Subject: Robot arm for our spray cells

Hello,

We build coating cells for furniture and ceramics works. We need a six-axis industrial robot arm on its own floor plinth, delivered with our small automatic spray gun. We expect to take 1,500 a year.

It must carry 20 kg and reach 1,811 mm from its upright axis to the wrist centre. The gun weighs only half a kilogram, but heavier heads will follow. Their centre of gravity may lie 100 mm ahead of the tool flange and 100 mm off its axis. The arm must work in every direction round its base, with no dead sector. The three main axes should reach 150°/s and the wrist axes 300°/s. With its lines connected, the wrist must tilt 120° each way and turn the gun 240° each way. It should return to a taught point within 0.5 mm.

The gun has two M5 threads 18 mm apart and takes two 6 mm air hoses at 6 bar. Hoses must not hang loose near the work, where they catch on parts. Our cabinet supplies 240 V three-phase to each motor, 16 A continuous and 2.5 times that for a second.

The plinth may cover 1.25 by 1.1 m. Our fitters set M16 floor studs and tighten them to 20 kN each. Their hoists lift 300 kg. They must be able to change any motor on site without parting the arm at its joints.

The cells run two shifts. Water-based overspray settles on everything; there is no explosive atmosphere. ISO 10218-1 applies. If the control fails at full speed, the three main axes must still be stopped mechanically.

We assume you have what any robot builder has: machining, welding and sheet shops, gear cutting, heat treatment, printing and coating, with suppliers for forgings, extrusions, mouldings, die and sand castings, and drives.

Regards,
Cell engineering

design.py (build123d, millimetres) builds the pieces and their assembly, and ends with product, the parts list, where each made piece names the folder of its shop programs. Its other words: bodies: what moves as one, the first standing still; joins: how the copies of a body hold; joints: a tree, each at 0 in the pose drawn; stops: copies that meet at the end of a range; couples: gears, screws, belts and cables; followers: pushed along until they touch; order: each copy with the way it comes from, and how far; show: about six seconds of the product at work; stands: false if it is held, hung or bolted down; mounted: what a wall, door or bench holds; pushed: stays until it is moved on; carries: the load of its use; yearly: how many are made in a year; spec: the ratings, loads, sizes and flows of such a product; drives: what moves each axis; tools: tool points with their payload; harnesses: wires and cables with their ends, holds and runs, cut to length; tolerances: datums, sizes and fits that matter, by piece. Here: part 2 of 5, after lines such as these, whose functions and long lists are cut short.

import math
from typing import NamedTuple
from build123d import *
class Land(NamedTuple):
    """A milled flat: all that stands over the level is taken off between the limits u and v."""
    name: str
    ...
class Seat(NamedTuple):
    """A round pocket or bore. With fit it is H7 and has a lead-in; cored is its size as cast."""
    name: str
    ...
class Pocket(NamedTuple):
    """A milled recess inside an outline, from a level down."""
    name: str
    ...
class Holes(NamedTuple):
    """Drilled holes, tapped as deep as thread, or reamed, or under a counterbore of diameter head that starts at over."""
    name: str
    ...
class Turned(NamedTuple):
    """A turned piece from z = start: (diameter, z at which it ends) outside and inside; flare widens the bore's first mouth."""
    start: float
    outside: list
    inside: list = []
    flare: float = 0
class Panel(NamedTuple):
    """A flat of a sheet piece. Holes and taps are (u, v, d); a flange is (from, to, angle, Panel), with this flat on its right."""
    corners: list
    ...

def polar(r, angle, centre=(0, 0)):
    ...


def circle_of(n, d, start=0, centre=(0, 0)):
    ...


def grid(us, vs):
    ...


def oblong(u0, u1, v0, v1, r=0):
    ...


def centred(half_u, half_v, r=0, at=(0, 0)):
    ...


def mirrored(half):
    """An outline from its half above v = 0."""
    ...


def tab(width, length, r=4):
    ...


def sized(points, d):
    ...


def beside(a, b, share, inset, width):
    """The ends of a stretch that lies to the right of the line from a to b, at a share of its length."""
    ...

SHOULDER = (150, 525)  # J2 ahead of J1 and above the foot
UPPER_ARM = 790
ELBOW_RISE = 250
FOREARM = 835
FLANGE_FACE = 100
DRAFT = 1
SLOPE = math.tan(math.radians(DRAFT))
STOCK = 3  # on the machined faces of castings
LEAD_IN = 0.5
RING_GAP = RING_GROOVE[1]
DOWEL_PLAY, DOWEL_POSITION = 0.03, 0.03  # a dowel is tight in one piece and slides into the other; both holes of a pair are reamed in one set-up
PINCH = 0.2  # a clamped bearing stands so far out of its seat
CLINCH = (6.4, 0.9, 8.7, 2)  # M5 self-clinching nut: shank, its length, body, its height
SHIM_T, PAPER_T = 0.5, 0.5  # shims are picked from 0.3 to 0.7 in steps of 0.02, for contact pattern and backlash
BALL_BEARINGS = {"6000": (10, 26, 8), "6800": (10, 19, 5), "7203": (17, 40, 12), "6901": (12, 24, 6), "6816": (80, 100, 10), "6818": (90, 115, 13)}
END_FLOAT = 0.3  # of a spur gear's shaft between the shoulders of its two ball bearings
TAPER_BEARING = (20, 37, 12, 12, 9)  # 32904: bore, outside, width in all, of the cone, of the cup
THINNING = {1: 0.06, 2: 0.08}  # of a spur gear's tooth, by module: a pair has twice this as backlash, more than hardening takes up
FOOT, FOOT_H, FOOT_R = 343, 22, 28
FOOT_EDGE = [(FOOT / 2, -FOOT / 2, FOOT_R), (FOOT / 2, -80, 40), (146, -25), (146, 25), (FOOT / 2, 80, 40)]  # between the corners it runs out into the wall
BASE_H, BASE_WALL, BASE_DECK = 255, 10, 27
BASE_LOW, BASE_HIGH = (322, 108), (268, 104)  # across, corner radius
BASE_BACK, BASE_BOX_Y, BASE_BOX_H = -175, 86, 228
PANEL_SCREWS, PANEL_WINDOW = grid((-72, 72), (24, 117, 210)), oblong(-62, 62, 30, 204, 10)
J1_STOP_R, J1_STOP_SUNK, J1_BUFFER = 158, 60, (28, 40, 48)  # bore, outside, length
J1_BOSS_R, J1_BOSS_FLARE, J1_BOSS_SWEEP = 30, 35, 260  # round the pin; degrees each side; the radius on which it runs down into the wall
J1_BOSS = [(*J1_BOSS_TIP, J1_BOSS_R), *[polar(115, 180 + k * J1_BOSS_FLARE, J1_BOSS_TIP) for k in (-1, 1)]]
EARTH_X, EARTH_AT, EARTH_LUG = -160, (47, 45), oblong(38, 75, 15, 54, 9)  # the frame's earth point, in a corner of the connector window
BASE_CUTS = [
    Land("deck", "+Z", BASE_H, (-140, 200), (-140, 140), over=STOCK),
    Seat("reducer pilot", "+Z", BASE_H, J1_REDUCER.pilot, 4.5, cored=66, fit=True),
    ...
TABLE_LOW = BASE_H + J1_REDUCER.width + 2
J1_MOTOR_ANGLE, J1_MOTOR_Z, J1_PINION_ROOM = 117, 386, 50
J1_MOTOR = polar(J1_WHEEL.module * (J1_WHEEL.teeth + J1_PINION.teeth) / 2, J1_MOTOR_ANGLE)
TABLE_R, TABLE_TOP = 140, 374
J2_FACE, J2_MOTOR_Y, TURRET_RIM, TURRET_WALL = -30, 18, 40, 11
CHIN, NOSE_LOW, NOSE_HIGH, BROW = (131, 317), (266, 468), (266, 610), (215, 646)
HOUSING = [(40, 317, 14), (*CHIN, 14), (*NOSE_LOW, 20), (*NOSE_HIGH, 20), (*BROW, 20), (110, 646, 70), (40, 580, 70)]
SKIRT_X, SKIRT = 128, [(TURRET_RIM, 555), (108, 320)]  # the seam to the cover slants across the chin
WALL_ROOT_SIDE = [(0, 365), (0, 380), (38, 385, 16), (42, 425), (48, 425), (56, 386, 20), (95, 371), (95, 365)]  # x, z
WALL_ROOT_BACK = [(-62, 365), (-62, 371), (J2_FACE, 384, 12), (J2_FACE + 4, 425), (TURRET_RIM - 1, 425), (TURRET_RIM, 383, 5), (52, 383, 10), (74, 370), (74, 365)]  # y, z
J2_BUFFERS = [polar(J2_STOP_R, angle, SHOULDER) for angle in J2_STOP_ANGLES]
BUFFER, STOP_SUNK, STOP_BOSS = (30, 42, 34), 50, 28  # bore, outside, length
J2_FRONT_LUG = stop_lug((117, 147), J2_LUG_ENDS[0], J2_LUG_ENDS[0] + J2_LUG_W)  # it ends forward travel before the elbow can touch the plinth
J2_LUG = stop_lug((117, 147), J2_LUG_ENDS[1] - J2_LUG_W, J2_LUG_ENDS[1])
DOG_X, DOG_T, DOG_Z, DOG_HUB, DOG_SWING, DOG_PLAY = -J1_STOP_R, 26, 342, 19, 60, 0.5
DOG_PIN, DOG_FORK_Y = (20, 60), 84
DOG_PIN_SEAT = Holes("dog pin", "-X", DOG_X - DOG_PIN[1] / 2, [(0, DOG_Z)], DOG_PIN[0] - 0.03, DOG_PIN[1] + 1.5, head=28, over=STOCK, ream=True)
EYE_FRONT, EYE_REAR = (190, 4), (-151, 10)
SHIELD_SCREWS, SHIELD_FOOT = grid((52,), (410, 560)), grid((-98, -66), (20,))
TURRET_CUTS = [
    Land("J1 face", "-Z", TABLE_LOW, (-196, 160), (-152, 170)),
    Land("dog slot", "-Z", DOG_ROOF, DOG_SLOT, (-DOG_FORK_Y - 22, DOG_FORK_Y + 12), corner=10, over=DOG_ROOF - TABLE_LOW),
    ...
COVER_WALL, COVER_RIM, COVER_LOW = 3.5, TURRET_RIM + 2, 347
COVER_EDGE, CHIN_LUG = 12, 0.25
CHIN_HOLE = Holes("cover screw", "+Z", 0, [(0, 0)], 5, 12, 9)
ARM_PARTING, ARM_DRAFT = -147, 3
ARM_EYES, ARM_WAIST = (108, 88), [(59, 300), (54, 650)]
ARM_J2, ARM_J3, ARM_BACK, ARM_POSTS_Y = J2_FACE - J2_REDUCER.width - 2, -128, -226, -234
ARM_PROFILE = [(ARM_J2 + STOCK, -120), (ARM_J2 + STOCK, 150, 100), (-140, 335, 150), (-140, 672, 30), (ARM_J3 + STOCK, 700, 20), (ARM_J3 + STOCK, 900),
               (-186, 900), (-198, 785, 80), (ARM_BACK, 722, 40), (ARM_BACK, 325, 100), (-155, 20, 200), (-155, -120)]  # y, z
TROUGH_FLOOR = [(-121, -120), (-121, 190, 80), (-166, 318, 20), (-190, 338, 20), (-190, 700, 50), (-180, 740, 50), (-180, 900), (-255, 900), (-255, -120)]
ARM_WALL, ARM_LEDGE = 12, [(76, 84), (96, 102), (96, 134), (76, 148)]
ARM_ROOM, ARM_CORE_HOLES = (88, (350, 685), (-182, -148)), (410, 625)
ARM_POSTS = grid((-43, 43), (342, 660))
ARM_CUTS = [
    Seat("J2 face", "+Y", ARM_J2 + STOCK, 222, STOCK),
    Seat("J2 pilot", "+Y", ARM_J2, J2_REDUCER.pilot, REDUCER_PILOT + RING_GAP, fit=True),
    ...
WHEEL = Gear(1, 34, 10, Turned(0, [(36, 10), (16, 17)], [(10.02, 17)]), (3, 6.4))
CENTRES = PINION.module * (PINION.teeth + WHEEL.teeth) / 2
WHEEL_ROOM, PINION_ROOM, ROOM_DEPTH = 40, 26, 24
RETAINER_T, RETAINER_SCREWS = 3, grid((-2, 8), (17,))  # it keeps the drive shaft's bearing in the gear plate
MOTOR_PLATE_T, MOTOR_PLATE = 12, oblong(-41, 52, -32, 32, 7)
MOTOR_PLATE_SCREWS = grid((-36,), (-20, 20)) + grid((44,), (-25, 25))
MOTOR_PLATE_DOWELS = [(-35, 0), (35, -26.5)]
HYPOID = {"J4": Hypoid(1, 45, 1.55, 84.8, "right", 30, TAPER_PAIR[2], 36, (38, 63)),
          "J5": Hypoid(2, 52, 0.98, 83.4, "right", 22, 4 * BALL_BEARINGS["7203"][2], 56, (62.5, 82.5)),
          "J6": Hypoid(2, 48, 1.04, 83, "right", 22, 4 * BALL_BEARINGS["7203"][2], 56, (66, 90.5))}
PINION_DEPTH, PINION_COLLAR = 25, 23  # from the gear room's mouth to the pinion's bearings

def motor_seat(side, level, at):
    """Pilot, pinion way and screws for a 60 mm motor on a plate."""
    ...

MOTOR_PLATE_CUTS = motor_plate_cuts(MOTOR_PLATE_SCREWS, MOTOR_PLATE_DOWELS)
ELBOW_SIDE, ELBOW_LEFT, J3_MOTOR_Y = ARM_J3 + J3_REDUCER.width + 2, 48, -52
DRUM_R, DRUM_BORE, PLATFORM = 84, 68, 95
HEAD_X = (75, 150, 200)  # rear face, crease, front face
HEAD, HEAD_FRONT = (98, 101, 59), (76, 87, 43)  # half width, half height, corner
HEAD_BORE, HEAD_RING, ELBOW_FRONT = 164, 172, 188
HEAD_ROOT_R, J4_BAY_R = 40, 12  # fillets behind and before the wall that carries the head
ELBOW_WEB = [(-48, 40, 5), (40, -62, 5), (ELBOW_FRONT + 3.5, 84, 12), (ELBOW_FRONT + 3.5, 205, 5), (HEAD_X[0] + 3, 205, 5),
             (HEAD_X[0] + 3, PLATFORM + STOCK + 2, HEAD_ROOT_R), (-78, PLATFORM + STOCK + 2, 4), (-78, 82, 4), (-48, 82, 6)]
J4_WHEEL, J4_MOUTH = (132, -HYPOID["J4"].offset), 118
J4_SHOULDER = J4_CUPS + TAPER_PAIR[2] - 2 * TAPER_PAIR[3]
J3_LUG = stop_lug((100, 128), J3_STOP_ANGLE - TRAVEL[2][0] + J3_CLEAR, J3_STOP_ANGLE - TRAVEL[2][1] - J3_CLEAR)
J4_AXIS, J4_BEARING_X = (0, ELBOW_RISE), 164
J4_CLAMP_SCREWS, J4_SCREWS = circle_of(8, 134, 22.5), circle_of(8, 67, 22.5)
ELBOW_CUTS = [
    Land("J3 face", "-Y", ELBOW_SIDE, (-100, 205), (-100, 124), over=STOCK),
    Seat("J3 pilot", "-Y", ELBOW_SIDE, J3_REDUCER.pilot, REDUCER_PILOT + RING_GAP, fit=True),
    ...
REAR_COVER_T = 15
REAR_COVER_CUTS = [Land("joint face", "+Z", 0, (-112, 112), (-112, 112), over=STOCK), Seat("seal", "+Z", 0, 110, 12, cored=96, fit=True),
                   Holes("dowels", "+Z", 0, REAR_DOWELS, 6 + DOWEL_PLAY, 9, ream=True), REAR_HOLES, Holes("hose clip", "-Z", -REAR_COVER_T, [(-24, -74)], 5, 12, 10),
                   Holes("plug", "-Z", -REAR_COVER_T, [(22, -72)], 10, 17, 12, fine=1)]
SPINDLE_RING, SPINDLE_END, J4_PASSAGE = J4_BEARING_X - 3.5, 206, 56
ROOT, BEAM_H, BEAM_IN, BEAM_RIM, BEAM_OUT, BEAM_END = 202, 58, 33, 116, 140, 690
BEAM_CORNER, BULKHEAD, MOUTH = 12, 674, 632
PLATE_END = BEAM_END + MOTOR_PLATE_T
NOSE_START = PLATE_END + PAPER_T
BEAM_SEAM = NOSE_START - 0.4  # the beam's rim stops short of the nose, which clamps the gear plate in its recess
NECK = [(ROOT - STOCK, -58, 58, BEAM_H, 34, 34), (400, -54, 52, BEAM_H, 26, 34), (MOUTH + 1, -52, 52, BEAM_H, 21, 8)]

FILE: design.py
NECK_ROOM = [(226, -48, 48, 48, 28, 28), (310, -46, BEAM_IN, 48, 24, 20), (385, -45, BEAM_IN - 1, 48, 22, 8), (560, -44, BEAM_IN - 1, 49, 19, 8), (MOUTH + 2, -47.5, BEAM_IN - 1, 53.5, 18.5, 6)]
SWELLING = [(272, 0), (344, BEAM_RIM + STOCK + 1, 10), (BULKHEAD + 4, BEAM_RIM + STOCK + 1), (BULKHEAD + 4, 100), (BEAM_SEAM + 12, 100), (BEAM_SEAM + 12, BEAM_IN), (MOUTH - 12, BEAM_IN), (MOUTH - 12, 0)]
PLATE_RECESS = mirrored([(36.5, 54.5, 8.5), (126, 54.5, 8.5), (136, 44.5, 8.5)])
PLATE_PLAY = 0.3
BAY, BAY_H = [(314, 45, 6), (BULKHEAD - 2, 45), (BULKHEAD - 2, 170), (354, 170), (354, 112, 10)], 48
# The wrist harness twists along the whole hose passage: its clip and its seal lie just inside the mouth.
CABLE_SEAL, CABLE_WAY = (13, 18, 9), (618, 38)  # bore, seat, length
CABLE_HOLE = Holes("cable seal", "+Y", BAY[0][1] - CABLE_SEAL[2], [CABLE_WAY], 15, 6, head=CABLE_SEAL[1], over=CABLE_SEAL[2] + 1)
BAY_RIB_X, BAY_RIB, BAY_CLIP = (627.3, 638), oblong(40, 69, 17, 52, 4), (62, 23.7)  # its clip holds the cables 4 off the drive shaft
ROOF_CLIP, ROOF_BOSS = (580, -4), (12, 44)  # radius, underside; the driver reaches it through the drain hole
ROOF_HOLE = (528, -16)
# A cable tie round the side beam carries a loose eye, in which the hoses slide and turn.
TIE_X, TIE_W, TIE_T, TIE_TAIL, TIE_EYE = MOUTH + 2, 4.8, 1.4, 42, (17, 20, 15)
TIE = mirrored([(BEAM_IN, BEAM_H, 4), (BEAM_OUT - BEAM_CORNER, BEAM_H, 3), (BEAM_OUT, BEAM_H - BEAM_CORNER, 3)])
EQUIPMENT_X, EQUIPMENT_Y, EQUIPMENT_BOSS = (405, 480), (24, 74), (10, 37)  # half width and underside of the ribs that keep the holes out of the bay
J5_WHEEL, J6_WHEEL = (106, HYPOID["J5"].offset), (110, -HYPOID["J6"].offset)  # y, z
DRIVE_SHAFT_AT = (J5_WHEEL[0] - CENTRES, J5_WHEEL[1])
J5_MOTOR, J5_MOTOR_X = (DRIVE_SHAFT_AT[0], DRIVE_SHAFT_AT[1] - CENTRES), 507
J6_MOTOR_ANGLE = 169
J6_MOTOR = polar(CENTRES, J6_MOTOR_ANGLE, J6_WHEEL)
INNER_SCREWS, OUTER_SCREWS, DOWELS = grid((44,), (-38, 38)), grid((127,), (-42, 42)), [(44, 0), (129, 2)]
LID_SCREWS = grid((372, 465, 560, 655), (-53, 53))
GEARBOX_SCREWS, GEARBOX_DOWELS, GEARBOX_FOOT, GEARBOX_END = [(-28, 45), (-22, 21), (44.5, 45)], [(-12, 45), (33, 20)], 32, 52
GEARBOX_PAD = oblong(J5_MOTOR_X + 8, J5_MOTOR_X + GEARBOX_END + 4, -40, 45, 6)
PAD_SCREWS, PAD_DOWELS = [[(J5_MOTOR_X + z, J5_MOTOR[1] + x) for x, z in holes] for holes in (GEARBOX_SCREWS, GEARBOX_DOWELS)]
FOREARM_CUTS = [
    Land("bulkhead", "+Y", BEAM_RIM + 5, (BULKHEAD - 30, BULKHEAD), (-72, 72), corner=10, over=BEAM_OUT - BEAM_RIM - 5),
    Land("cover face", "+Y", BEAM_RIM, (320, BULKHEAD), (-72, 72), corner=10, over=5),
    Land("gearbox pad", "+Y", J5_MOTOR[0] - GEARBOX_FOOT, (J5_MOTOR_X, J5_MOTOR_X + GEARBOX_END + 12), (-47, 47), corner=10, over=STOCK),
    Holes("gearbox screws", "+Y", J5_MOTOR[0] - GEARBOX_FOOT, PAD_SCREWS, 5, 17, 15),
    Holes("gearbox dowels", "+Y", J5_MOTOR[0] - GEARBOX_FOOT, PAD_DOWELS, 6 + DOWEL_PLAY, 7.5, ream=True),
    Holes("cover screws", "+Y", BEAM_RIM, LID_SCREWS, 4, 14, 11.5),
    CABLE_HOLE,
    Land("root", "-X", ROOT, (-75, 75), (-75, 75), over=5),
    Seat("spindle pilot", "-X", ROOT, 90.04, 4, cored=48, fit=True),
    Seat("passage", "-X", ROOT + 4, J4_PASSAGE, 21, cored=48),
    Holes("spindle screws", "-X", ROOT + 4, J4_SCREWS, 6, 16, 13),
    Land("rim", "+X", BEAM_SEAM, (20, 155), (-75, 75), over=5),
    Pocket("gear plate recess", "+X", BEAM_SEAM, PLATE_RECESS, BEAM_SEAM - BEAM_END),
    Holes("inner screws", "+X", BEAM_END, INNER_SCREWS, 6, 13, 11),
    Holes("outer screws", "+X", BEAM_END, OUTER_SCREWS, 6.6, 17),
    Holes("dowels", "+X", BEAM_END, DOWELS, 6, 9, ream=True),
    Holes("bay clip", "+X", BAY_RIB_X[1], [BAY_CLIP], 5, 15, 13),
    Holes("equipment holes", "+Z", BEAM_H, grid(EQUIPMENT_X, EQUIPMENT_Y), 8, 15, 12),
    Holes("conduit clamp hole", "+Z", BEAM_H, [ROOF_HOLE], 6, 14, 12),
    Holes("drain", "-Z", -BEAM_H, [ROOF_CLIP], 12, 11),
    Holes("roof clip", "-Z", ROOF_BOSS[1], [ROOF_CLIP], 5, 10, 8.5),
    Holes("hose guide holes", "-Y", BEAM_IN + 1, grid((BEAM_END - 9,), (-49, 49)), 5, 11, 8, head=8, over=2),
]
GASKET_T, GASKET_FITTED, FOAM_T, FOAM_FITTED = 1, 0.8, 3, 2
LID_FACE, LID_START, LID_END = BEAM_RIM + GASKET_FITTED, 343, BULKHEAD - FOAM_FITTED
LID = [(LID_START, 80, 121, BEAM_H, 4, 4), (372, 80, 130, BEAM_H, 4, 8), (500, 80, BEAM_OUT, BEAM_H, 4, BEAM_CORNER), (LID_END + STOCK, 80, BEAM_OUT, BEAM_H, 4, BEAM_CORNER)]
LID_ROOM = [(372, 80, 124, BAY_H, 4, 4), (500, 80, 135, BAY_H, 4, 5), (BULKHEAD + 20, 80, 135, BAY_H, 4, 5)]
LID_HOLES = Holes("screws", "+Y", BEAM_RIM + 6, LID_SCREWS, 4.5, 7, head=12, over=18)
LID_BOSS = LID_HOLES.head / 2 + 4  # inside, round each counterbore
LID_CUTS = [Land("joint face", "-Y", LID_FACE, (325, 690), (-75, 75), over=STOCK), Land("end", "-Y", BEAM_OUT + 1, (LID_END, LID_END + 24), (-75, 75), corner=10, over=25), LID_HOLES]
COVER_GASKET_FLAT = Panel(mirrored([(LID_START, BEAM_H - 0.5, 3), (BULKHEAD, BEAM_H - 0.5), (BULKHEAD, BAY_H), (354, BAY_H, 3)]), holes=sized(LID_SCREWS, 4.3))
COVER_SEAL_FLAT = Panel(mirrored([(BEAM_OUT - 0.5, BEAM_H - BEAM_CORNER, 3), (BEAM_OUT - BEAM_CORNER, BEAM_H - 0.5, 3), (LID_FACE, BEAM_H - 0.5), (LID_FACE, BAY_H), (133, BAY_H, 6)]))

# J5 gear case: a closed unit on two dowels. With a shell of the coupling off it lifts out of the bay, and leaves room to draw the J6 motor.
GEARBOX_FACE, GEARBOX_ROOM, GEARBOX_SEAL = MOTOR_PLATE_T + PAPER_T, MOTOR_PLATE_T + ROOM_DEPTH, (10, 22)
GEARBOX_SHOULDER = GEARBOX_ROOM + BALL_BEARINGS["6000"][2]
GEARBOX_HOLES = Holes("foot screws", "-Y", 5 - GEARBOX_FOOT, GEARBOX_SCREWS, 5.5, 2 * GEARBOX_FOOT - 4, head=10, over=5)
GEARBOX_CUTS = [
    Seat("wheel room", "-Z", GEARBOX_FACE, WHEEL_ROOM, GEARBOX_ROOM - GEARBOX_FACE, [(CENTRES, 0)]),
    Seat("pinion room", "-Z", GEARBOX_FACE, PINION_ROOM, GEARBOX_ROOM - GEARBOX_FACE),
    Seat("wheel bearing", "-Z", GEARBOX_ROOM, *BALL_BEARINGS["6000"][1:], [(CENTRES, 0)], fit=True),
    Seat("shaft seal", "-Z", GEARBOX_SHOULDER, GEARBOX_SEAL[1], GEARBOX_END - GEARBOX_SHOULDER + 1, [(CENTRES, 0)], fit=True),
    Holes("plate screws", "-Z", GEARBOX_FACE, MOTOR_PLATE_SCREWS, 4, 15, 12),
    Holes("dowels", "-Z", GEARBOX_FACE, MOTOR_PLATE_DOWELS, 4 + DOWEL_PLAY, 9, ream=True),
    GEARBOX_HOLES,
    Holes("plug", "-Y", -GEARBOX_FOOT, grid((0, CENTRES - 3), (27,)), 10, 24, 11, fine=1),
    Holes("harness clip", "-Y", -GEARBOX_FOOT, [(20, 44)], 5, 12, 10),
    Holes("foot dowels", "+Y", GEARBOX_FOOT, GEARBOX_DOWELS, 6, 9, ream=True),
]
GEARBOX_GASKET_FLAT = Panel(MOTOR_PLATE, holes=sized(MOTOR_PLATE_SCREWS + MOTOR_PLATE_DOWELS, 4.3), windows=[mirrored([(47, 8, 8), (35, 20, 8), (19, 20, 8), (-6, 13, 6), (-13, 6, 6)])])
PLATE_BEARING = 8  # the wheel shaft's rear bearing, from the motor's flange
J5_PLATE_CUTS = [*MOTOR_PLATE_CUTS, Seat("shaft bearing", "+Z", MOTOR_PLATE_T, BALL_BEARINGS["6800"][1], MOTOR_PLATE_T - PLATE_BEARING + END_FLOAT, [(CENTRES, 0)], fit=True),
                 Seat("bearing relief", "+Z", PLATE_BEARING - END_FLOAT, 16, 0.7, [(CENTRES, 0)])]
COUPLING, COUPLING_X = (25, 30, 10, 10), J5_MOTOR_X + GEARBOX_END + 2  # outside, length, bore, length of a hub
SHELL_HOLES = Holes("screws", "+X", 3.5, grid((-8, 8), (COUPLING[3] / 2,)), 3.4, 4, head=6, over=9)
HUB_STARTS = (0, COUPLING[1] - COUPLING[3])
COUPLING_HOLES = Holes("shell screws", "+X", 0, [(y, z + start) for start in HUB_STARTS for y, z in SHELL_HOLES.at], 3, 12, 8.5)
WHEEL_SHAFT = Turned(PLATE_BEARING, [(10.01, PLATE_BEARING + BALL_BEARINGS["6800"][2]), (12.8, GEARBOX_ROOM - WHEEL.blank.outside[-1][1]), (10.01, COUPLING_X + COUPLING[3] - J5_MOTOR_X)])
SHAFT_TRACK = (14, BEAM_END - 10, PLATE_END - 6)  # for the oil seal
DRIVE_SHAFT = Turned(COUPLING_X + HUB_STARTS[1], [(COUPLING[2], CABLE_WAY[0] + 14), (15, SHAFT_TRACK[1]), SHAFT_TRACK[::2], (12.01, PLATE_END + 6), (9, PLATE_END + 17.5)])  # thin where the cables cross it
SHAFT_KEY, WHEEL_KEY_AT, SHAFT_KEY_AT = (3, 10), (3.2, GEARBOX_ROOM - 9), (2.7, PLATE_END + 11.7)  # DIN 6885 A 3 x 3 x 10: floor, middle
SHAFT_HOLE = Holes("pinion screw", "+Z", DRIVE_SHAFT.outside[-1][1], [(0, 0)], 3, 10, 8)
GEAR_PLATE_CUTS = [*motor_seat("-X", BEAM_END, J6_MOTOR), Holes("screws", "-X", BEAM_END, INNER_SCREWS + OUTER_SCREWS, 6.6, MOTOR_PLATE_T + 1),
                   Holes("dowels", "-X", BEAM_END, DOWELS, 6 + DOWEL_PLAY, MOTOR_PLATE_T + 1, ream=True), Holes("shaft way", "-X", BEAM_END, [DRIVE_SHAFT_AT], 18, MOTOR_PLATE_T + 1),
                   Seat("shaft bearing", "+X", PLATE_END, 24, 6.2, [DRIVE_SHAFT_AT], cored=18, fit=True), Seat("shaft seal", "+X", PLATE_END - 6.2, 22, 4.3, [DRIVE_SHAFT_AT], cored=18, fit=True),
                   Holes("retainer screws", "+X", PLATE_END, [(DRIVE_SHAFT_AT[0] + u, DRIVE_SHAFT_AT[1] + v) for u, v in RETAINER_SCREWS], 3, 8.5, 6.5)]

# Side beam's nose, which carries J5
NOSE_IN, NOSE_H, NOSE_STEP, NOSE_LID_Y, NOSE_FACET = 64, 62, 716, 136, 12
NOSE_FLANK, FLANK_SLOPE, SEAL_BOSS = NOSE_IN + 1, 2 * SLOPE, 49
NOSE_FOOT = [(x, BEAM_IN, BEAM_OUT, BEAM_H, 3, BEAM_CORNER) for x in (NOSE_START - STOCK, NOSE_STEP - 2)]
# The inner flank sweeps in from the foot, clear of the wrist, and its facets widen as it goes.
NOSE_SWEEP = [NOSE_FOOT[-1], (724, 45, BEAM_OUT, 58.5, 10, 11), (737, 56, BEAM_OUT, 59.2, 16, 9.6), (753, 63, BEAM_OUT, 60, 19, 8), (771, NOSE_FLANK, BEAM_OUT, 61, 19, 6), (790, NOSE_FLANK, BEAM_OUT, NOSE_H, 17, 4)]
NOSE = [NOSE_SWEEP[-1], (FOREARM + 26, NOSE_FLANK, BEAM_OUT, NOSE_H, NOSE_FACET - 2, 4), (FOREARM + NOSE_H, NOSE_FLANK, BEAM_OUT, 26, NOSE_FACET, 4)]
J5_AXIS, J5_BEARING_Y = [(FOREARM, 0)], 73
GEAR_ROOM, GEAR_FLOOR = 108, J5_BEARING_Y + 13 - PINCH
J5_CLAMP_SCREWS, J5_GEAR_SCREWS, NOSE_LID_SCREWS = circle_of(8, 99, 22.5), circle_of(8, 48.5), circle_of(8, 119, 22.5)
NOSE_WHEELS, NOSE_FLOOR, NOSE_ROOM = [J5_WHEEL, J6_WHEEL], NOSE_START + PINION_DEPTH, ((71, 116), (-51, 51))
# Each stack of four bearings is measured, and gets the steel shim (0.5 to 1) under its outer rings that sets it PINCH out of its seat, level with the other.
NOSE_SHOULDER = NOSE_FLOOR + HYPOID["J5"].bearings + SHIM_T
NOSE_THRUST_SCREWS = mirrored([(105, 46), (85, 41)]) + [(94, 1)]
NOSE_THRUST_FLAT = Panel(oblong(*[end + side * 0.3 for ends in NOSE_ROOM for end, side in zip(ends, (1, -1))], 9.7),
                         holes=sized(NOSE_WHEELS, 35) + sized([DRIVE_SHAFT_AT, J6_MOTOR], 8) + sized(NOSE_THRUST_SCREWS, 4.3))
NOSE_WINDOW = mirrored([(66, 36, 8), (78, 51, 8), (111, 51, 8), (126, 26, 8), (126, 12, 4), (120, 6, 4)])  # a tongue keeps the oil from the outer dowel
NOSE_HOLES = Holes("inner screws", "+X", NOSE_STEP, INNER_SCREWS, 6.6, 17, head=15, over=20)
NOSE_CUTS = [
    Land("joint face", "-X", NOSE_START, (20, 155), (-75, 75), over=5),
    Land("thrust plate room", "-X", NOSE_FLOOR + PINCH, *NOSE_ROOM, corner=10, over=PINION_DEPTH),
    Seat("wheel room", "-X", NOSE_START, 42.5, PINION_DEPTH + PINCH, NOSE_WHEELS),
    Seat("pinion room", "-X", NOSE_START, PINION_ROOM, 19, [DRIVE_SHAFT_AT, J6_MOTOR]),
    Seat("pinion bearings", "-X", NOSE_FLOOR + PINCH, BALL_BEARINGS["7203"][1], NOSE_SHOULDER - NOSE_FLOOR - PINCH, NOSE_WHEELS, cored=16, fit=True),
    Seat("bearing relief", "-X", NOSE_SHOULDER, 35, 1, NOSE_WHEELS, cored=16),
    Holes("pinion ways", "-X", NOSE_SHOULDER + 1, NOSE_WHEELS, PINION_COLLAR + 1.5, 17),
    Holes("thrust plate screws", "-X", NOSE_FLOOR + PINCH, NOSE_THRUST_SCREWS, 4, 16, 13.5),
    Holes("outer screws", "-X", NOSE_START, OUTER_SCREWS, 6, 17, 13.5),
    Holes("dowels", "-X", NOSE_START, DOWELS, 6 + DOWEL_PLAY, 10.5, ream=True),
    Land("lid face", "+Y", NOSE_LID_Y, (FOREARM - 66, FOREARM + 80), (-90, 90), over=5),
    Seat("gear room", "+Y", NOSE_LID_Y, GEAR_ROOM, NOSE_LID_Y - GEAR_FLOOR, J5_AXIS, cored=78),
    Seat("J5 bearing", "+Y", GEAR_FLOOR, 90, GEAR_FLOOR - J5_BEARING_Y, J5_AXIS, cored=78, fit=True),
    Seat("J5 seal", "+Y", J5_BEARING_Y, 85, 13, J5_AXIS, cored=78, fit=True),
    Holes("clamp ring screws", "+Y", GEAR_FLOOR, [(FOREARM + u, v) for u, v in J5_CLAMP_SCREWS], 4, 12, 9.5),
    Holes("lid screws", "+Y", NOSE_LID_Y, [(FOREARM + u, v) for u, v in NOSE_LID_SCREWS], 4, 10.5, 8.5),
    Seat("wrist side", "-Y", NOSE_IN - STOCK, 2 * SEAL_BOSS + 8, STOCK, J5_AXIS, cored=78),
    NOSE_HOLES,
    Holes("plug", "-Z", -NOSE_H, grid((FOREARM - 10, FOREARM + 10), (108,)), 10, 16, 13, fine=1),  # oil and air; J4 turns them up for filling
]
NOSE_LID_T = 4
NOSE_LID_FLAT = Panel(sized(circle_of(8, 131, 22.5), 6), holes=sized(NOSE_LID_SCREWS, 4.5))
GASKET_FLAT = NOSE_LID_FLAT._replace(windows=[[(0, 0, GEAR_ROOM / 2)]])
WRIST_SCREWS = [polar(46.5, 180 + angle) for angle in (-60, -22, 22, 60)]
J5_HUB = Turned(56, [(103.96, 63), (70, J5_BEARING_Y), (60, 89)], [(TAPER_BEARING[1], 56 + TAPER_BEARING[2]), (33, 89 - TAPER_BEARING[2]), (TAPER_BEARING[1], 89)])
J5_HUB_CUTS = [Holes("gear screws", "+Z", 89, J5_GEAR_SCREWS, 5, 16, 13.5), Holes("wrist screws", "-Z", 56, WRIST_SCREWS, 6, 11.5, 9.5)]
J5_CLAMP = Turned(J5_BEARING_Y + 13, [(107, J5_BEARING_Y + 17)], [(82, J5_BEARING_Y + 17)])
J5_CLAMP_HOLES = Holes("screws", "+Z", J5_BEARING_Y + 17, J5_CLAMP_SCREWS, 4.5, 5)
J5_GEAR_HOLES = Holes("screws", "+Z", 93, J5_GEAR_SCREWS, 5.5, 6, head=9.5, over=6)
IDLER_END, IDLER_CLAMP = 121, 0.5  # the shaft ends short of the gear, so that the washer clamps gear, shims, cones and spacer, with 27 kN
SPLINE = (24, 18.2, 19.84)  # DIN 5480 W20 x 0.8, fitted on its flanks without play: teeth, root, tip
SPLINE_START, J6_HUB_R, J6_GEAR_BACK = 101, 16, 127  # the plain journal runs on 12 into the gear's hub, and takes the bending there
IDLER_HOLE = Holes("gear screw", "+Z", IDLER_END - IDLER_CLAMP, [(0, 0)], 8, 18, 16)
IDLER_SPACER = Turned(J5_HUB.start + TAPER_BEARING[3], [(26, 89 - TAPER_BEARING[3])], [(TAPER_BEARING[0] + 0.1, 89 - TAPER_BEARING[3])])  # faced to the bearings' preload

# Wrist housing and flange
WRIST_FRONT, WRIST_HALF, RING_HALF, WRIST_CHEEK = 73, 61, 58, 50
CHEEK_R, CHEEK_EDGE, WEB_Y, WEB_BLEND = 57, 15, 31.5, 24  # the web between the ribs is dished, and rolls over into the rim of the cheek
IDLER_ROOM, BEVEL_ROOM = (77.5, 35.5), (94.5, 27.5)  # diameter, floor: 0.8 clear of the tooth tips, which stand 2 over the pitch cones, with any shim
HUB_RING, CAP_RING = 82, (104.4, 1, 1.5)  # O-ring rooms: diameter; diameter, depth, cord
WRIST_FACE, WRIST_LIP, WRIST_SEAL = WRIST_FRONT - PINCH, BEVEL_ROOM[1] - 11, BEVEL_ROOM[1] - 8  # the boss round the inner oil seal, and that seal's back
WRIST_RING = [(WRIST_LIP - 2, -50, 54, 50, 28, 18), (36, -RING_HALF, 60, RING_HALF, 33.5, 24), (WRIST_FRONT + STOCK, -RING_HALF, 60, RING_HALF, 33.5, 32)]
WRIST_LEDGE = (73, 33)  # a step in each of the two outer facets: where its wall, at 45 degrees, meets the axes; its floor
WRIST_RIB, WRIST_RIB_Z, RIB_END = [(26, -15), (11, -15), (11, 21, 8), (-27, 37, 3), (-27, 52), (26, 52)], (40, 49), -12
J6_CAP_SCREWS, J6_SCREWS, TOOL_SCREWS = circle_of(8, 111, 22.5), circle_of(8, 62.5, 22.5), circle_of(8, 64)
TOOL_DOWELS = [polar(28, angle) for angle in (100, 260)]  # they fit one way only
WRIST_HOLES = Holes("hub screws", "-Y", WRIST_CHEEK, WRIST_SCREWS, 6.6, 7, head=10.5, over=22)
WRIST_CUTS = [
    Land("J5 side", "+Y", WRIST_HALF, (-75, 90), (-75, 75), over=5),
    Seat("hub pilot", "+Y", WRIST_HALF, 104, 5, cored=70, fit=True),
    Seat("hub O-ring", "+Y", 56, HUB_RING, RING_GAP, cored=70),
    Seat("bevel room", "+Y", 56 - RING_GAP, IDLER_ROOM[0], 56 - RING_GAP - IDLER_ROOM[1]),
    Land("front face", "+X", WRIST_FACE, (-78, 78), (-78, 78), over=5),
    Seat("cap O-ring", "+X", WRIST_FACE, *CAP_RING[:2], cored=87),
    Seat("J6 bearing", "+X", WRIST_FACE - CAP_RING[1], 100, 13 - PINCH - CAP_RING[1], cored=87, fit=True),
    Seat("bevel room", "+X", WRIST_FRONT - 13, BEVEL_ROOM[0], WRIST_FRONT - 13 - BEVEL_ROOM[1], cored=48),
    Seat("inner seal", "+X", BEVEL_ROOM[1], 65, 8, cored=48, fit=True),
    Seat("way for the bevel's sleeve", "+X", WRIST_SEAL, 58, 5, cored=48),
    Holes("cap screws", "+X", WRIST_FACE, J6_CAP_SCREWS, 4, 11, 8.5),
    Holes("hose guide holes", "-X", 11, grid((-6, 3, 12), (-44, 44)), 4, 9, 6.5),
    WRIST_HOLES,
]
J6_CAP = Turned(WRIST_FRONT, [(121, 86)], [(92, 75.5), (100, 86)])
J6_CAP_HOLES = Holes("screws", "+Z", 82, J6_CAP_SCREWS, 4.5, 10, head=7.5, over=4)
FLANGE = Turned(53.5, [(70, WRIST_FRONT), (80, 95), (72, FLANGE_FACE)], [(52, 62), (50, FLANGE_FACE)])  # pilots 72 h7 and 50 H7
FLANGE_HOLES = Holes("gear screws", "+Z", 91, J6_SCREWS, 4.5, 39, head=7.5, over=9)
FLANGE_CUTS = [FLANGE_HOLES, Holes("tool screws", "+Z", FLANGE_FACE, TOOL_SCREWS, 4, 11, 8.5), Holes("tool dowel", "+Z", FLANGE_FACE, TOOL_DOWELS, 3, 6, ream=True)]
BEVEL_HOLES = Holes("flange screws", "+Z", FLANGE.start - 0.3, J6_SCREWS, 4, 12, 10)
BEVEL_END, BEVEL_RING = WRIST_LIP - 1, 56.5  # the end of its sleeve; its O-ring on the flange
LINER = Turned(BEVEL_END - 4, [(60, BEVEL_END), (49.8, BEVEL_HOLES.level - 0.1), (50.9, BEVEL_HOLES.level + 4)], [(45, BEVEL_HOLES.level + 4)], flare=2.5)  # it turns with the flange

# Spray gun, in the flange's frame. It stands so far off the flange that it turns clear of the forearm at both ends of J5.
BRACKET_T, BRACKET_BEND, BRACKET_W, BRACKET_R = 4, 35, 36, 38
GUN_X, GUN_W, GUN_L = (208, 242), 35, 56
GUN_Y = (BRACKET_BEND + BRACKET_T - GUN_L, BRACKET_BEND + BRACKET_T)
GUN_AXIS, GUN_SHELF = sum(GUN_X) / 2, GUN_X[1] - 8
GUN_SCREWS, GUN_PORTS = grid((GUN_AXIS,), (-9, 9)), grid((20,), (-10, 10))
NOZZLE_AT, FAN_VALVE, FAN_VALVE_L = (GUN_AXIS - 4, -6), (GUN_AXIS + 8, 10, 7), 28
CUP_AT, CUP_D, CUP_H = (7, -45), 54, (44, 60)
REGULATOR = [(-21, -18), (-58, -18), (-58, -55), (-40, -64), (-21, -64)]
REGULATOR_AT, REGULATOR_FACET = (-32, -40), 7
MANIFOLD = [(30, -10), (30, -56, 8), (-38, -56, 3), (-38, -22, 3), (GUN_Y[0] + 2, -22), (GUN_Y[0] + 2, -10)]
BRACKET_WEB = Panel(tab(BRACKET_W, GUN_X[1] - FLANGE_FACE - 2 * BRACKET_T), holes=[(BRACKET_W / 2 + z, x - FLANGE_FACE - 2 * BRACKET_T, 5.5) for x, z in GUN_SCREWS])
BRACKET_FLAT = Panel(mirrored([(-BRACKET_R, BRACKET_R, 34), (24, BRACKET_R, 14), (32, BRACKET_W / 2), (BRACKET_BEND, BRACKET_W / 2)]),
                     holes=[(0, 0, 42)] + sized(TOOL_SCREWS[1::2], 4.5), windows=[centred(1.65, 2.6, 1.5, TOOL_DOWELS[1])],  # the second dowel lies in a slot
                     flanges=[((BRACKET_BEND, BRACKET_W / 2), (BRACKET_BEND, -BRACKET_W / 2), 90, BRACKET_WEB)])
BRACKET_DOWEL = Holes("dowel", "-Z", 0, TOOL_DOWELS[:1], 3 + DOWEL_PLAY, BRACKET_T + 2, ream=True)
FITTING_H = 19
GUN_HOLES = [Holes("bracket screws", "+Y", GUN_Y[1], GUN_SCREWS, 5, 12, 10), Holes("ports", "-X", GUN_X[0], GUN_PORTS, 5, 9, 6),
             Holes("nozzle", "-Y", GUN_Y[0], [NOZZLE_AT], 8, 9, 8), Holes("cup and regulator", "-X", GUN_SHELF, [CUP_AT, REGULATOR_AT], 5, 5, 4.5)]


# ---------------------------------------------------------------- ways to draw


def spot(side, level, at=(0, 0)):
    """A place on a face that looks toward side; its z points out of the piece."""
    k = "XYZ".index(side[1])
    normal = [(1 if side[0] == "+" else -1) * (i == k) for i in range(3)]
    return Plane((*at[:k], level, *at[k:]), (0, 1, 0) if k == 0 else (1, 0, 0), tuple(normal)).location


def spots(cut):
    return [spot(cut.side, cut.level, at) for at in cut.at]


def shape(corners, inset=0):
    """A sketch through corners (u, v) or (u, v, radius); one corner alone is a circle."""
    if len(corners) == 1:
        return Face(Wire.make_circle(corners[0][2] - inset, Plane((*corners[0][:2], 0))))
    points = [c[:2] for c in corners]
    clockwise = sum(a[0] * b[1] - a[1] * b[0] for a, b in zip(points, points[1:] + points[:1])) < 0
    face = Face(Wire.make_polygon(points[::-1] if clockwise else points))
    for r in sorted({c[2] for c in corners if len(c) == 3 and c[2]}):
        face = face.fillet_2d(r, [p for p in face.vertices() if any(c[2:] == (r,) and math.dist(c[:2], (p.X, p.Y)) < 0.001 for c in corners)])
    return Face(face.outer_wire().offset_2d(-inset, Kind.INTERSECTION)) if inset else face


def prism(corners, axis, low, high, mode=Mode.ADD):
    """Extrudes an outline, given in the other two coordinates, from low to high along an axis."""
    plane = {"X": Plane.YZ.offset(low), "Y": Plane.XZ.offset(-high), "Z": Plane.XY.offset(low)}[axis]
    extrude(plane * shape(corners), high - low, dir=plane.z_dir, mode=mode)


def spun(points):
    """A solid of revolution about z through (radius, z)."""
    return Solid.revolve(Plane.XZ * shape([p for k, p in enumerate(points) if p != points[k - 1]]), 360, Axis.Z)


def drafted(sketch, plane, up, down=0, edge=0, draft=DRAFT):
    """A sketch on the parting plane, drawn up and down with draft, with its far edges rounded."""
    with BuildPart(mode=Mode.PRIVATE) as body:
        if down:
            extrude(sketch, down, taper=draft)
            mirror(about=Plane.XY, mode=Mode.REPLACE)
        if up:
            extrude(sketch, up, taper=draft)
        if edge:
            fillet([e for f in body.faces().filter_by(Plane.XY) if abs(f.center().Z) > 0.1 for e in f.edges()], edge)
    return plane * body.part


def pad(corners, y0, y1, edge=0, parting=0):
    """A drafted block of a casting that is parted across y."""
    return drafted(shape(corners), Plane.XZ.offset(-parting), parting - y0, y1 - parting, edge)

def wedge(a0, a1, b0, b1):
    """An outline from a0 to a1 that is drafted to both sides of the parting at b = 0."""
    return [(a0, 0), (a0 - b0 * SLOPE, b0), (a1 + b0 * SLOPE, b0), (a1, 0), (a1 - b1 * SLOPE, b1), (a0 + b1 * SLOPE, b1)]


def octagon(y0, y1, half, right, left, r=3, right_slope=SLOPE):
    """A section with cut corners, whose sides are drafted from its middle."""
    a, b = y0 + (half - right) * right_slope, y1 - (half - left) * SLOPE
    upper = [(b, half - left, r), (b - left, half, r), (a + right, half, r), (a, half - right, r)]
    return [(y1, 0), *upper, (y0, 0), *[(y, -z, r) for y, z, r in upper[::-1]]]


def swapped(corners):
    return [(c[1], c[0], *c[2:]) for c in corners]


def faceted(rows, r=3, ruled=True, right_slope=SLOPE):
    """A body along x through rows of octagons, straight from row to row or in one sweep."""
    with BuildPart(mode=Mode.PRIVATE) as body:
        loft([Plane.YZ.offset(x) * shape(octagon(*row, r, right_slope)) for x, *row in rows], ruled=ruled)
    return body.part


def cutter(cut):
    """What one seat or hole takes away."""
    r = cut.d / 2
    if isinstance(cut, Seat):
        lead = LEAD_IN * cut.fit
        return spun([(0, 0), (r + lead, 0), (r, -lead), (r, -cut.depth), (0, -cut.depth)])
    head = [(0, cut.over), (cut.head / 2, cut.over), (cut.head / 2, 0)] if cut.head else [(0, 0)]
    thread = [(r, -cut.thread), (cut.drill / 2, -cut.thread)] if cut.thread else []
    return spun([*head, (r, 0), *thread, (cut.drill / 2, -cut.depth), (0, -cut.depth - 0.3 * cut.drill)])


def machine(cuts):
    """Takes lands, seats and holes out of the part that is being built."""
    for cut in (c for c in cuts if isinstance(c, Land)):
        beyond = cut.level + (cut.over + 1) * (1 if cut.side[0] == "+" else -1)
        prism(oblong(*cut.u, *cut.v, cut.corner), cut.side[1], *sorted((cut.level, beyond)), Mode.SUBTRACT)
    for cut in (c for c in cuts if isinstance(c, Pocket)):
        out = 1 if cut.side[0] == "+" else -1
        prism(cut.corners, cut.side[1], *sorted((cut.level + out, cut.level - out * cut.depth)), Mode.SUBTRACT)
    for kind in (Seat, Holes):
        tools = [place * cutter(cut) for cut in cuts if isinstance(cut, kind) for place in spots(cut)]
        if tools:
            add(tools, mode=Mode.SUBTRACT)


def stepped(start, steps, outward):
    """The (radius, z) line along turned steps, with a lead-in on every standing edge."""
    line, radii = [], [d / 2 for d, z in steps]
    for k, (r, z0, z1) in enumerate(zip(radii, [start] + [z for d, z in steps], [z for d, z in steps])):
        first = k == 0 or (r - radii[k - 1]) * outward > LEAD_IN
        last = k == len(steps) - 1 or (r - radii[k + 1]) * outward > LEAD_IN
        line += [(r - outward * LEAD_IN, z0), (r, z0 + LEAD_IN)] if first else [(r, z0)]
        line += [(r, z1 - LEAD_IN), (r - outward * LEAD_IN, z1)] if last else [(r, z1)]
    return line


def turn(piece):
    """Revolves a turned piece's section."""
    inside = stepped(piece.start, piece.inside, -1) or [(0, piece.start), (0, piece.outside[-1][1])]
    if piece.flare:
        inside[:2] = [(inside[1][0] + piece.flare, piece.start), (inside[1][0], piece.start + piece.flare)]
    revolve(Plane.XZ * shape(stepped(piece.start, piece.outside, 1) + inside[::-1]), Axis.Z)


def involute(gear):
    """The outline of a spur gear of 20 degrees, with a tooth on +x."""
    pitch = gear.module * gear.teeth / 2
    base, root, tip = pitch * math.cos(math.radians(20)), pitch - 1.25 * gear.module, pitch + gear.module
    roll = lambda r: math.degrees(math.tan(math.acos(base / r)) - math.acos(base / r))
    half = lambda r: 90 / gear.teeth - math.degrees(THINNING[gear.module] / 2 / pitch) + roll(pitch) - roll(max(r, base))
    low, step = max(base, root), 360 / gear.teeth
    outline = []
    for a in (k * step for k in range(gear.teeth)):
        rise, fall = [[polar(r, a + side * half(r)) for r in (root, low, (low + tip) / 2, tip)][::-side] for side in (-1, 1)]
        outline += [Edge.make_line(*rise[:2])] if low > root else []
        outline += [Edge.make_three_point_arc(*points) for points in (rise[1:], (rise[-1], polar(tip, a), fall[0]), fall[:3])]
        outline += [Edge.make_line(*fall[2:])] if low > root else []
        outline += [Edge.make_line(fall[-1], polar(root, a + step - half(root)))]
    return Face(Wire(outline))


def edge_place(flange):
    (u0, v0), (u1, v1) = flange[:2]
    return Pos(u0, v0) * Rot(0, 0, math.degrees(math.atan2(v1 - v0, u1 - u0)))


def leg_place(flange, t):
    """Where a flange's flat lies, after a bend with an inside radius of one thickness."""
    pivot = 2 * t if flange[2] > 0 else -t
    return edge_place(flange) * Pos(0, 0, pivot) * Rot(flange[2], 0, 0) * Pos(0, 0, -pivot)


def flat(panel, t):
    """The sketch of one flat, with its holes, windows and bend reliefs."""
    openings = [shape(corners) for corners in panel.windows + [[(u, v, d / 2)] for u, v, d in panel.holes + panel.taps + sized(panel.nuts, CLINCH[0])]]
    for flange in panel.flanges * panel.relief:
        w = math.dist(*flange[:2])
        openings.append(edge_place(flange) * shape([(-t, -t), (0, -t), (0, 0), (w, 0), (w, -t), (w + t, -t), (w + t, 12), (-t, 12)]))
    return shape(panel.corners) - openings if openings else shape(panel.corners)


def fold(panel, t, place=Location()):
    """Adds a flat, its bends and its flanges to the part that is being built."""
    extrude(place * flat(panel, t), t, dir=Plane(place).z_dir)
    for flange in panel.flanges:
        edge, up = Plane(place * edge_place(flange)), flange[2] > 0
        section = edge.location * (Plane.XZ * shape(oblong(0, math.dist(*flange[:2]), 0, t)))
        revolve(section, Axis(edge.from_local_coords((0, 0, 2 * t if up else -t)), edge.x_dir if up else -edge.x_dir), abs(flange[2]))
        fold(flange[3], t, place * leg_place(flange, t))


def sheet_piece(panel, t, *cuts):
    with BuildPart() as piece:
        fold(panel, t)
        machine(cuts)
    return piece.part


def turned_piece(section, *cuts):
    with BuildPart() as piece:
        turn(section)
        machine(cuts)
    return piece.part


def gear_piece(gear, *cuts):
    with BuildPart() as piece:
        turn(gear.blank)
        extrude(involute(gear), gear.blank.outside[-1][1], mode=Mode.INTERSECT)
        if gear.key:  # DIN 6885 keyway
            prism(oblong(0, gear.key[1], -gear.key[0] / 2, gear.key[0] / 2), "Z", 0, gear.blank.outside[-1][1], Mode.SUBTRACT)
        machine(cuts)
    return piece.part


# ---------------------------------------------------------------- castings: the outer body, the cores that hollow it, the machined piece


def base_body():
    foot = [(*polar(math.hypot(x, y), math.degrees(math.atan2(y, x)) + side), *r) for side in (0, 90, 180, 270) for x, y, *r in FOOT_EDGE]
    with BuildPart() as body:
        with BuildSketch(Plane.XY.offset(-STOCK)):
            RectangleRounded(BASE_LOW[0], *BASE_LOW)
        with BuildSketch(Plane.XY.offset(BASE_H + STOCK)):
            RectangleRounded(BASE_HIGH[0], *BASE_HIGH)
        loft(ruled=True)
        revolve(Plane.XY.offset(BASE_H + STOCK) * shape(J1_BOSS), Axis((J1_STOP_R - J1_BOSS_SWEEP, 0, BASE_H + STOCK), (0, 1, 0)), 40)
        fillet(body.edges(Select.NEW).filter_by_position(Axis.Z, 0, BASE_H), 20)
        fillet(body.edges().group_by(Axis.Z)[-1], 7)
        add(drafted(shape(foot), Plane.XY.offset(-STOCK), FOOT_H + STOCK, edge=4))
        fillet(body.edges(Select.NEW).filter_by_position(Axis.Z, 0, BASE_H), 6)
        add(drafted(shape(oblong(BASE_BACK - 5.8, -90, -BASE_BOX_Y, BASE_BOX_Y, 10)), Plane.XY.offset(-STOCK), BASE_BOX_H + STOCK, edge=5))
        fillet(body.edges(Select.NEW).filter_by_position(Axis.Z, 0, BASE_H), 5)
    return body.part


def base_cores():
    with BuildPart() as core:
        with BuildSketch(Plane.XY.offset(-STOCK)):
            RectangleRounded(*[BASE_LOW[0] - 2 * BASE_WALL] * 2, BASE_LOW[1] - BASE_WALL)
        with BuildSketch(Plane.XY.offset(BASE_H - BASE_DECK)):
            RectangleRounded(*[BASE_HIGH[0] + 6 - 2 * BASE_WALL] * 2, BASE_HIGH[1] - BASE_WALL)
        loft(ruled=True)
        fillet(core.edges().group_by(Axis.Z)[-1], 12)
        extrude(core.faces().sort_by(Axis.Z)[0], 30, taper=5)
        prism([(0, 0, 33)], "Z", 200, BASE_H + 30)
        prism(PANEL_WINDOW, "X", BASE_BACK - 35, -90)
        prism([(BASE_BACK - 35, -STOCK), (BASE_BACK - 5.8, -STOCK), (BASE_BACK - 4, 60), (BASE_BACK - 35, 60)], "Y", -62, 62)  # the print drops to the parting
        prism(EARTH_LUG, "X", EARTH_X - 2, EARTH_X + 17, Mode.SUBTRACT)
    return [core.part]


def cast_piece(body, cores, cuts):
    with BuildPart() as piece:
        add(body)
        for core in cores:
            add(core, mode=Mode.SUBTRACT)
        machine(cuts)
    return piece.part


def make_base():
    return cast_piece(base_body(), base_cores(), BASE_CUTS)


def chin_screw():
    """Where the cover's lowest screw meets the turret's lug."""
    a, b = beside(NOSE_LOW, CHIN, CHIN_LUG, COVER_WALL, 2)
    return Plane.XZ.location * edge_place((a, b)) * Rot(-90 - DRAFT, 0, 0) * Pos(1, 94, 0)


def turret_body():
    low = TABLE_LOW - 2 * STOCK
    with BuildPart() as table:
        add(spun([(0, low - 1), (TABLE_R, low - 1), (TABLE_R, TABLE_TOP + 1, 16), (0, TABLE_TOP + 1)]))
        prism(swapped(wedge(low, TABLE_TOP, -200, 200)), "X", -200, 200, Mode.INTERSECT)
    with BuildPart() as bosses:
        prism([(0, 0, 56)], "Z", 340, J1_MOTOR_Z)
        prism(oblong(J1_MOTOR[0] - 40, J1_MOTOR[0] + 40, 40, J1_MOTOR[1] + 40, 39), "Z", low, 370)
        prism(swapped(wedge(low + 0.5, J1_MOTOR_Z - 3, -200, 200)), "X", -200, 200, Mode.INTERSECT)
    with BuildPart() as housing:
        add(pad(HOUSING, J2_FACE + 2, 120, edge=8))
        prism([(TURRET_RIM, 700), *SKIRT, (SKIRT[1][0], 300), (150, 300), (150, 700)], "X", SKIRT_X, 300, Mode.SUBTRACT)
        prism([(0, TURRET_RIM), (SKIRT_X, TURRET_RIM), (SKIRT_X + 4, 150), (0, 150)], "Z", 300, 700, Mode.SUBTRACT)
        add(drafted(shape(HOUSING, TURRET_WALL), Plane.XZ.offset(-120), 118), mode=Mode.SUBTRACT)
    with BuildPart() as root:
        add(pad(WALL_ROOT_SIDE, -70, 80))
        prism(WALL_ROOT_BACK, "X", -10, 130, Mode.INTERSECT)
    with BuildPart() as body:
        add(pad(oblong(-176, -104, 346, J1_MOTOR_Z + 5, 6), -52, 100, edge=4))  # rear block
        add(pad(oblong(DOG_PIN_SEAT.level - STOCK, -90, low, DOG_Z + 26, 6), -DOG_FORK_Y, DOG_FORK_Y, edge=4))  # fork for the dog
        fillet(body.edges(Select.NEW), 5)
        add(table.part)
        fillet(body.edges(Select.NEW), 3)
        add(housing.part)
        fillet(body.edges(Select.NEW), 3)
        add(bosses.part)
        add(root.part)
        add(pad(oblong(-124, 10, 362, J1_MOTOR_Z + 6, 5), 0, 179))  # J1 motor pad
        add(pad(oblong(-124, 10, 362, J1_MOTOR_Z + 6, 5), -8, 0))
        add(pad(oblong(-88, -26, 324, TABLE_TOP + 7.5, 5), -143, 0, edge=2))  # transport and clip pads
        add(pad(oblong(52, 84, 336, 367, 5), -143, 0, edge=2))
        fillet(body.edges(Select.NEW), 5)
        add(pad([(*SHOULDER, 107)], J2_FACE - STOCK, 0))  # J2 ring
        fillet(body.edges(Select.NEW), 4)
        add(pad([(*SHOULDER, 83)], -7 - 26, -7, parting=J2_FACE - STOCK), mode=Mode.SUBTRACT)
        add(pad(oblong(83, 217, 458, 592, 12), 0, J2_MOTOR_Y + STOCK))  # J2 motor pad
        fillet(body.edges(Select.NEW), 5)
        add(pad(oblong(EYE_FRONT[0] - 14, EYE_FRONT[0] + 14, 612, 640, 8), 0, 22))
        for at in J2_BUFFERS:
            add(pad([(*at, STOP_BOSS)], J2_FACE - STOCK + 0.5, J2_FACE + STOP_SUNK + 8))
        for x, z in SHIELD_SCREWS:
            add(pad([(x, z, 9)], 0, TURRET_RIM))
        add(pad(oblong(146, 168, 636, 668, 3), -27, 0, edge=2))  # zero mark lugs
        add(pad(oblong(146, 168, 636, 668, 3), 0, 4, edge=2))
        fillet(body.edges(Select.NEW), 3)
        add(pad(oblong(256, 275, 530, 556, 3), -27, 0, edge=2))
        add(pad(beside(NOSE_LOW, CHIN, CHIN_LUG, COVER_WALL, 28) + beside(NOSE_LOW, CHIN, CHIN_LUG, 25, 28)[::-1], 0, 106))  # cover lug
    return body.part


def turret_cores():
    return [spun([(0, 292), (102, 292), (102, 352), (38, 352), (38, 420), (0, 420)])]


def make_turret():
    with BuildPart() as turret:
        add(cast_piece(turret_body(), turret_cores(), TURRET_CUTS))
        add(chin_screw() * cutter(CHIN_HOLE), mode=Mode.SUBTRACT)
    return turret.part


def arm_outline(inset=0):
    """The upper arm from the side: two eyes and a waisted shaft."""
    low, high = [r - inset for r in ARM_EYES]
    (x0, z0), (x1, z1) = [(x - inset, z) for x, z in ARM_WAIST]
    a = polar(low, math.degrees(math.atan2(z0, x0) - math.acos(low / math.hypot(x0, z0))))
    b = polar(high, math.degrees(math.atan2(z1 - UPPER_ARM, x1) + math.acos(high / math.hypot(x1, z1 - UPPER_ARM))), (0, UPPER_ARM))
    with BuildSketch(mode=Mode.PRIVATE) as sketch:
        with BuildLine():
            FilletPolyline(a, (x0, z0), (x1, z1), b, radius=200)
            mirror(about=Plane.YZ)
            ThreePointArc((-a[0], a[1]), (0, -low), a)
            ThreePointArc(b, (0, UPPER_ARM + high), (-b[0], b[1]))
        make_face()
    return sketch.sketch


def arm_body():
    with BuildPart() as body:
        add(drafted(arm_outline(), Plane.XZ.offset(-ARM_PARTING), 100, 100, draft=ARM_DRAFT))
        prism(ARM_PROFILE, "X", -150, 150, Mode.INTERSECT)
        fillet(body.edges(Select.NEW), 6)
        for lug, top in ((J2_LUG, J2_FACE - 4), ([(x, UPPER_ARM + z, r) for x, z, r in J3_LUG], ELBOW_SIDE - 6)):  # they carry the zero marks too
            add(pad(lug, ARM_PARTING, top, 2, ARM_PARTING))
            fillet(body.edges(Select.NEW), 3)
        add(pad(J2_FRONT_LUG, ARM_PARTING - 10, J2_FACE - 4, 1, ARM_PARTING))
        for side in (-1, 1):  # zero mark ledges
            add(pad([(side * x, z, 3) for x, z in ARM_LEDGE], -153, -104, 0, ARM_PARTING))
    return body.part


def arm_cores():
    with BuildPart() as trough:
        add(drafted(arm_outline(ARM_WALL), Plane.XZ.offset(-ARM_PARTING), 110, 60, draft=ARM_DRAFT))
        prism(TROUGH_FLOOR, "X", -150, 150, Mode.INTERSECT)
        for x, z in ARM_POSTS:
            prism([(x, z, 9.5)], "Y", -260, ARM_PARTING, Mode.SUBTRACT)
    with BuildPart() as room:
        prism(oblong(-ARM_ROOM[0] / 2, ARM_ROOM[0] / 2, *ARM_ROOM[1]), "Y", *ARM_ROOM[2])
        fillet(room.edges(), 8)
        for z in ARM_CORE_HOLES:
            add(pad([(0, z, 20)], -160, -110, parting=ARM_PARTING))
    return [trough.part, room.part, pad([(0, UPPER_ARM, 65)], -167, -95, 4, ARM_PARTING)]


def arm_posts():
    return [pad([(x, z, 9)], ARM_POSTS_Y - 2, -215, 0, -215) for x, z in ARM_POSTS]


def make_upper_arm():
    return cast_piece(arm_body() + arm_posts(), arm_cores(), ARM_CUTS)


def head_outline(half_width, half_height, corner):
    return swapped(octagon(-half_height, half_height, half_width, corner, corner, 8))


def elbow_body():
    rear, crease, front = HEAD_X
    with BuildPart() as head:
        loft([Plane.YZ.offset(x) * Pos(0, ELBOW_RISE) * shape(head_outline(*row)) for x, row in ((rear - 5, HEAD), (crease, HEAD), (front + 5, HEAD_FRONT))], ruled=True)
        prism(wedge(rear - 4.5, front + 4.5, -120, 120), "Z", 100, 400, Mode.INTERSECT)
    with BuildPart() as body:
        add(pad(ELBOW_WEB, ELBOW_SIDE - STOCK, ELBOW_LEFT, edge=2))
        add(pad(oblong(102, 168, 130, 215, 12), -100, -62, edge=6, parting=-100), mode=Mode.SUBTRACT)  # between the two ribs
        add(pad([(0, 0, DRUM_R + 1)], ELBOW_SIDE - STOCK, ELBOW_LEFT + 2, edge=2))
        fillet(body.edges(Select.NEW), 3)
        add(head.part)
    return body.part


def elbow_cores():
    bore = spot("+X", 0, J4_AXIS) * spun([(0, 40), (HEAD_BORE / 2, 40), (HEAD_BORE / 2, J4_BEARING_X - STOCK, 5), (52, J4_BEARING_X - STOCK), (52, 235), (0, 235)])
    with BuildPart() as bay:  # for the J4 motor
        prism(oblong(86, 230, -36, J4_MOUTH - STOCK, J4_BAY_R), "Y", -76, 80)
    with BuildPart() as head:
        add(bore)
        prism(oblong(102, J4_BEARING_X, J4_MOUTH, J4_SHOULDER + 3.5), "Y", -80, 80, Mode.SUBTRACT)  # shoulder for the pinion's bearings
    return [head.part, bay.part, pad([(0, 0, DRUM_BORE + 1)], J3_MOTOR_Y + STOCK, 90, edge=2)]


def make_elbow_housing():
    return cast_piece(elbow_body(), elbow_cores(), ELBOW_CUTS)


def rear_cover_body():
    with BuildPart() as body:
        add(drafted(shape(head_outline(*HEAD)), Plane.XY.offset(STOCK), 0, REAR_COVER_T + STOCK, edge=4, draft=2))
        add(spun([(0, -20), (49, -20), (48, STOCK), (0, STOCK)]), mode=Mode.SUBTRACT)
    return body.part


def make_rear_cover():
    return cast_piece(rear_cover_body(), [], REAR_COVER_CUTS)


def forearm_body():
    with BuildPart() as tube:
        add(faceted(NECK, 8))
        prism(wedge(0, MOUTH, -80, 80), "Y", -100, 200, Mode.INTERSECT)
    with BuildPart() as body:
        add(drafted(shape(SWELLING), Plane.XY, BEAM_H, BEAM_H, edge=4))
        add(tube.part)
        add(faceted([(x, 60, BEAM_OUT, BEAM_H, 4, BEAM_CORNER) for x in (BULKHEAD - 2, BEAM_SEAM + 5)]))
        prism(wedge(ROOT - STOCK + 0.1, BEAM_SEAM + STOCK, -80, 80), "Y", -100, 200, Mode.INTERSECT)
    return body.part
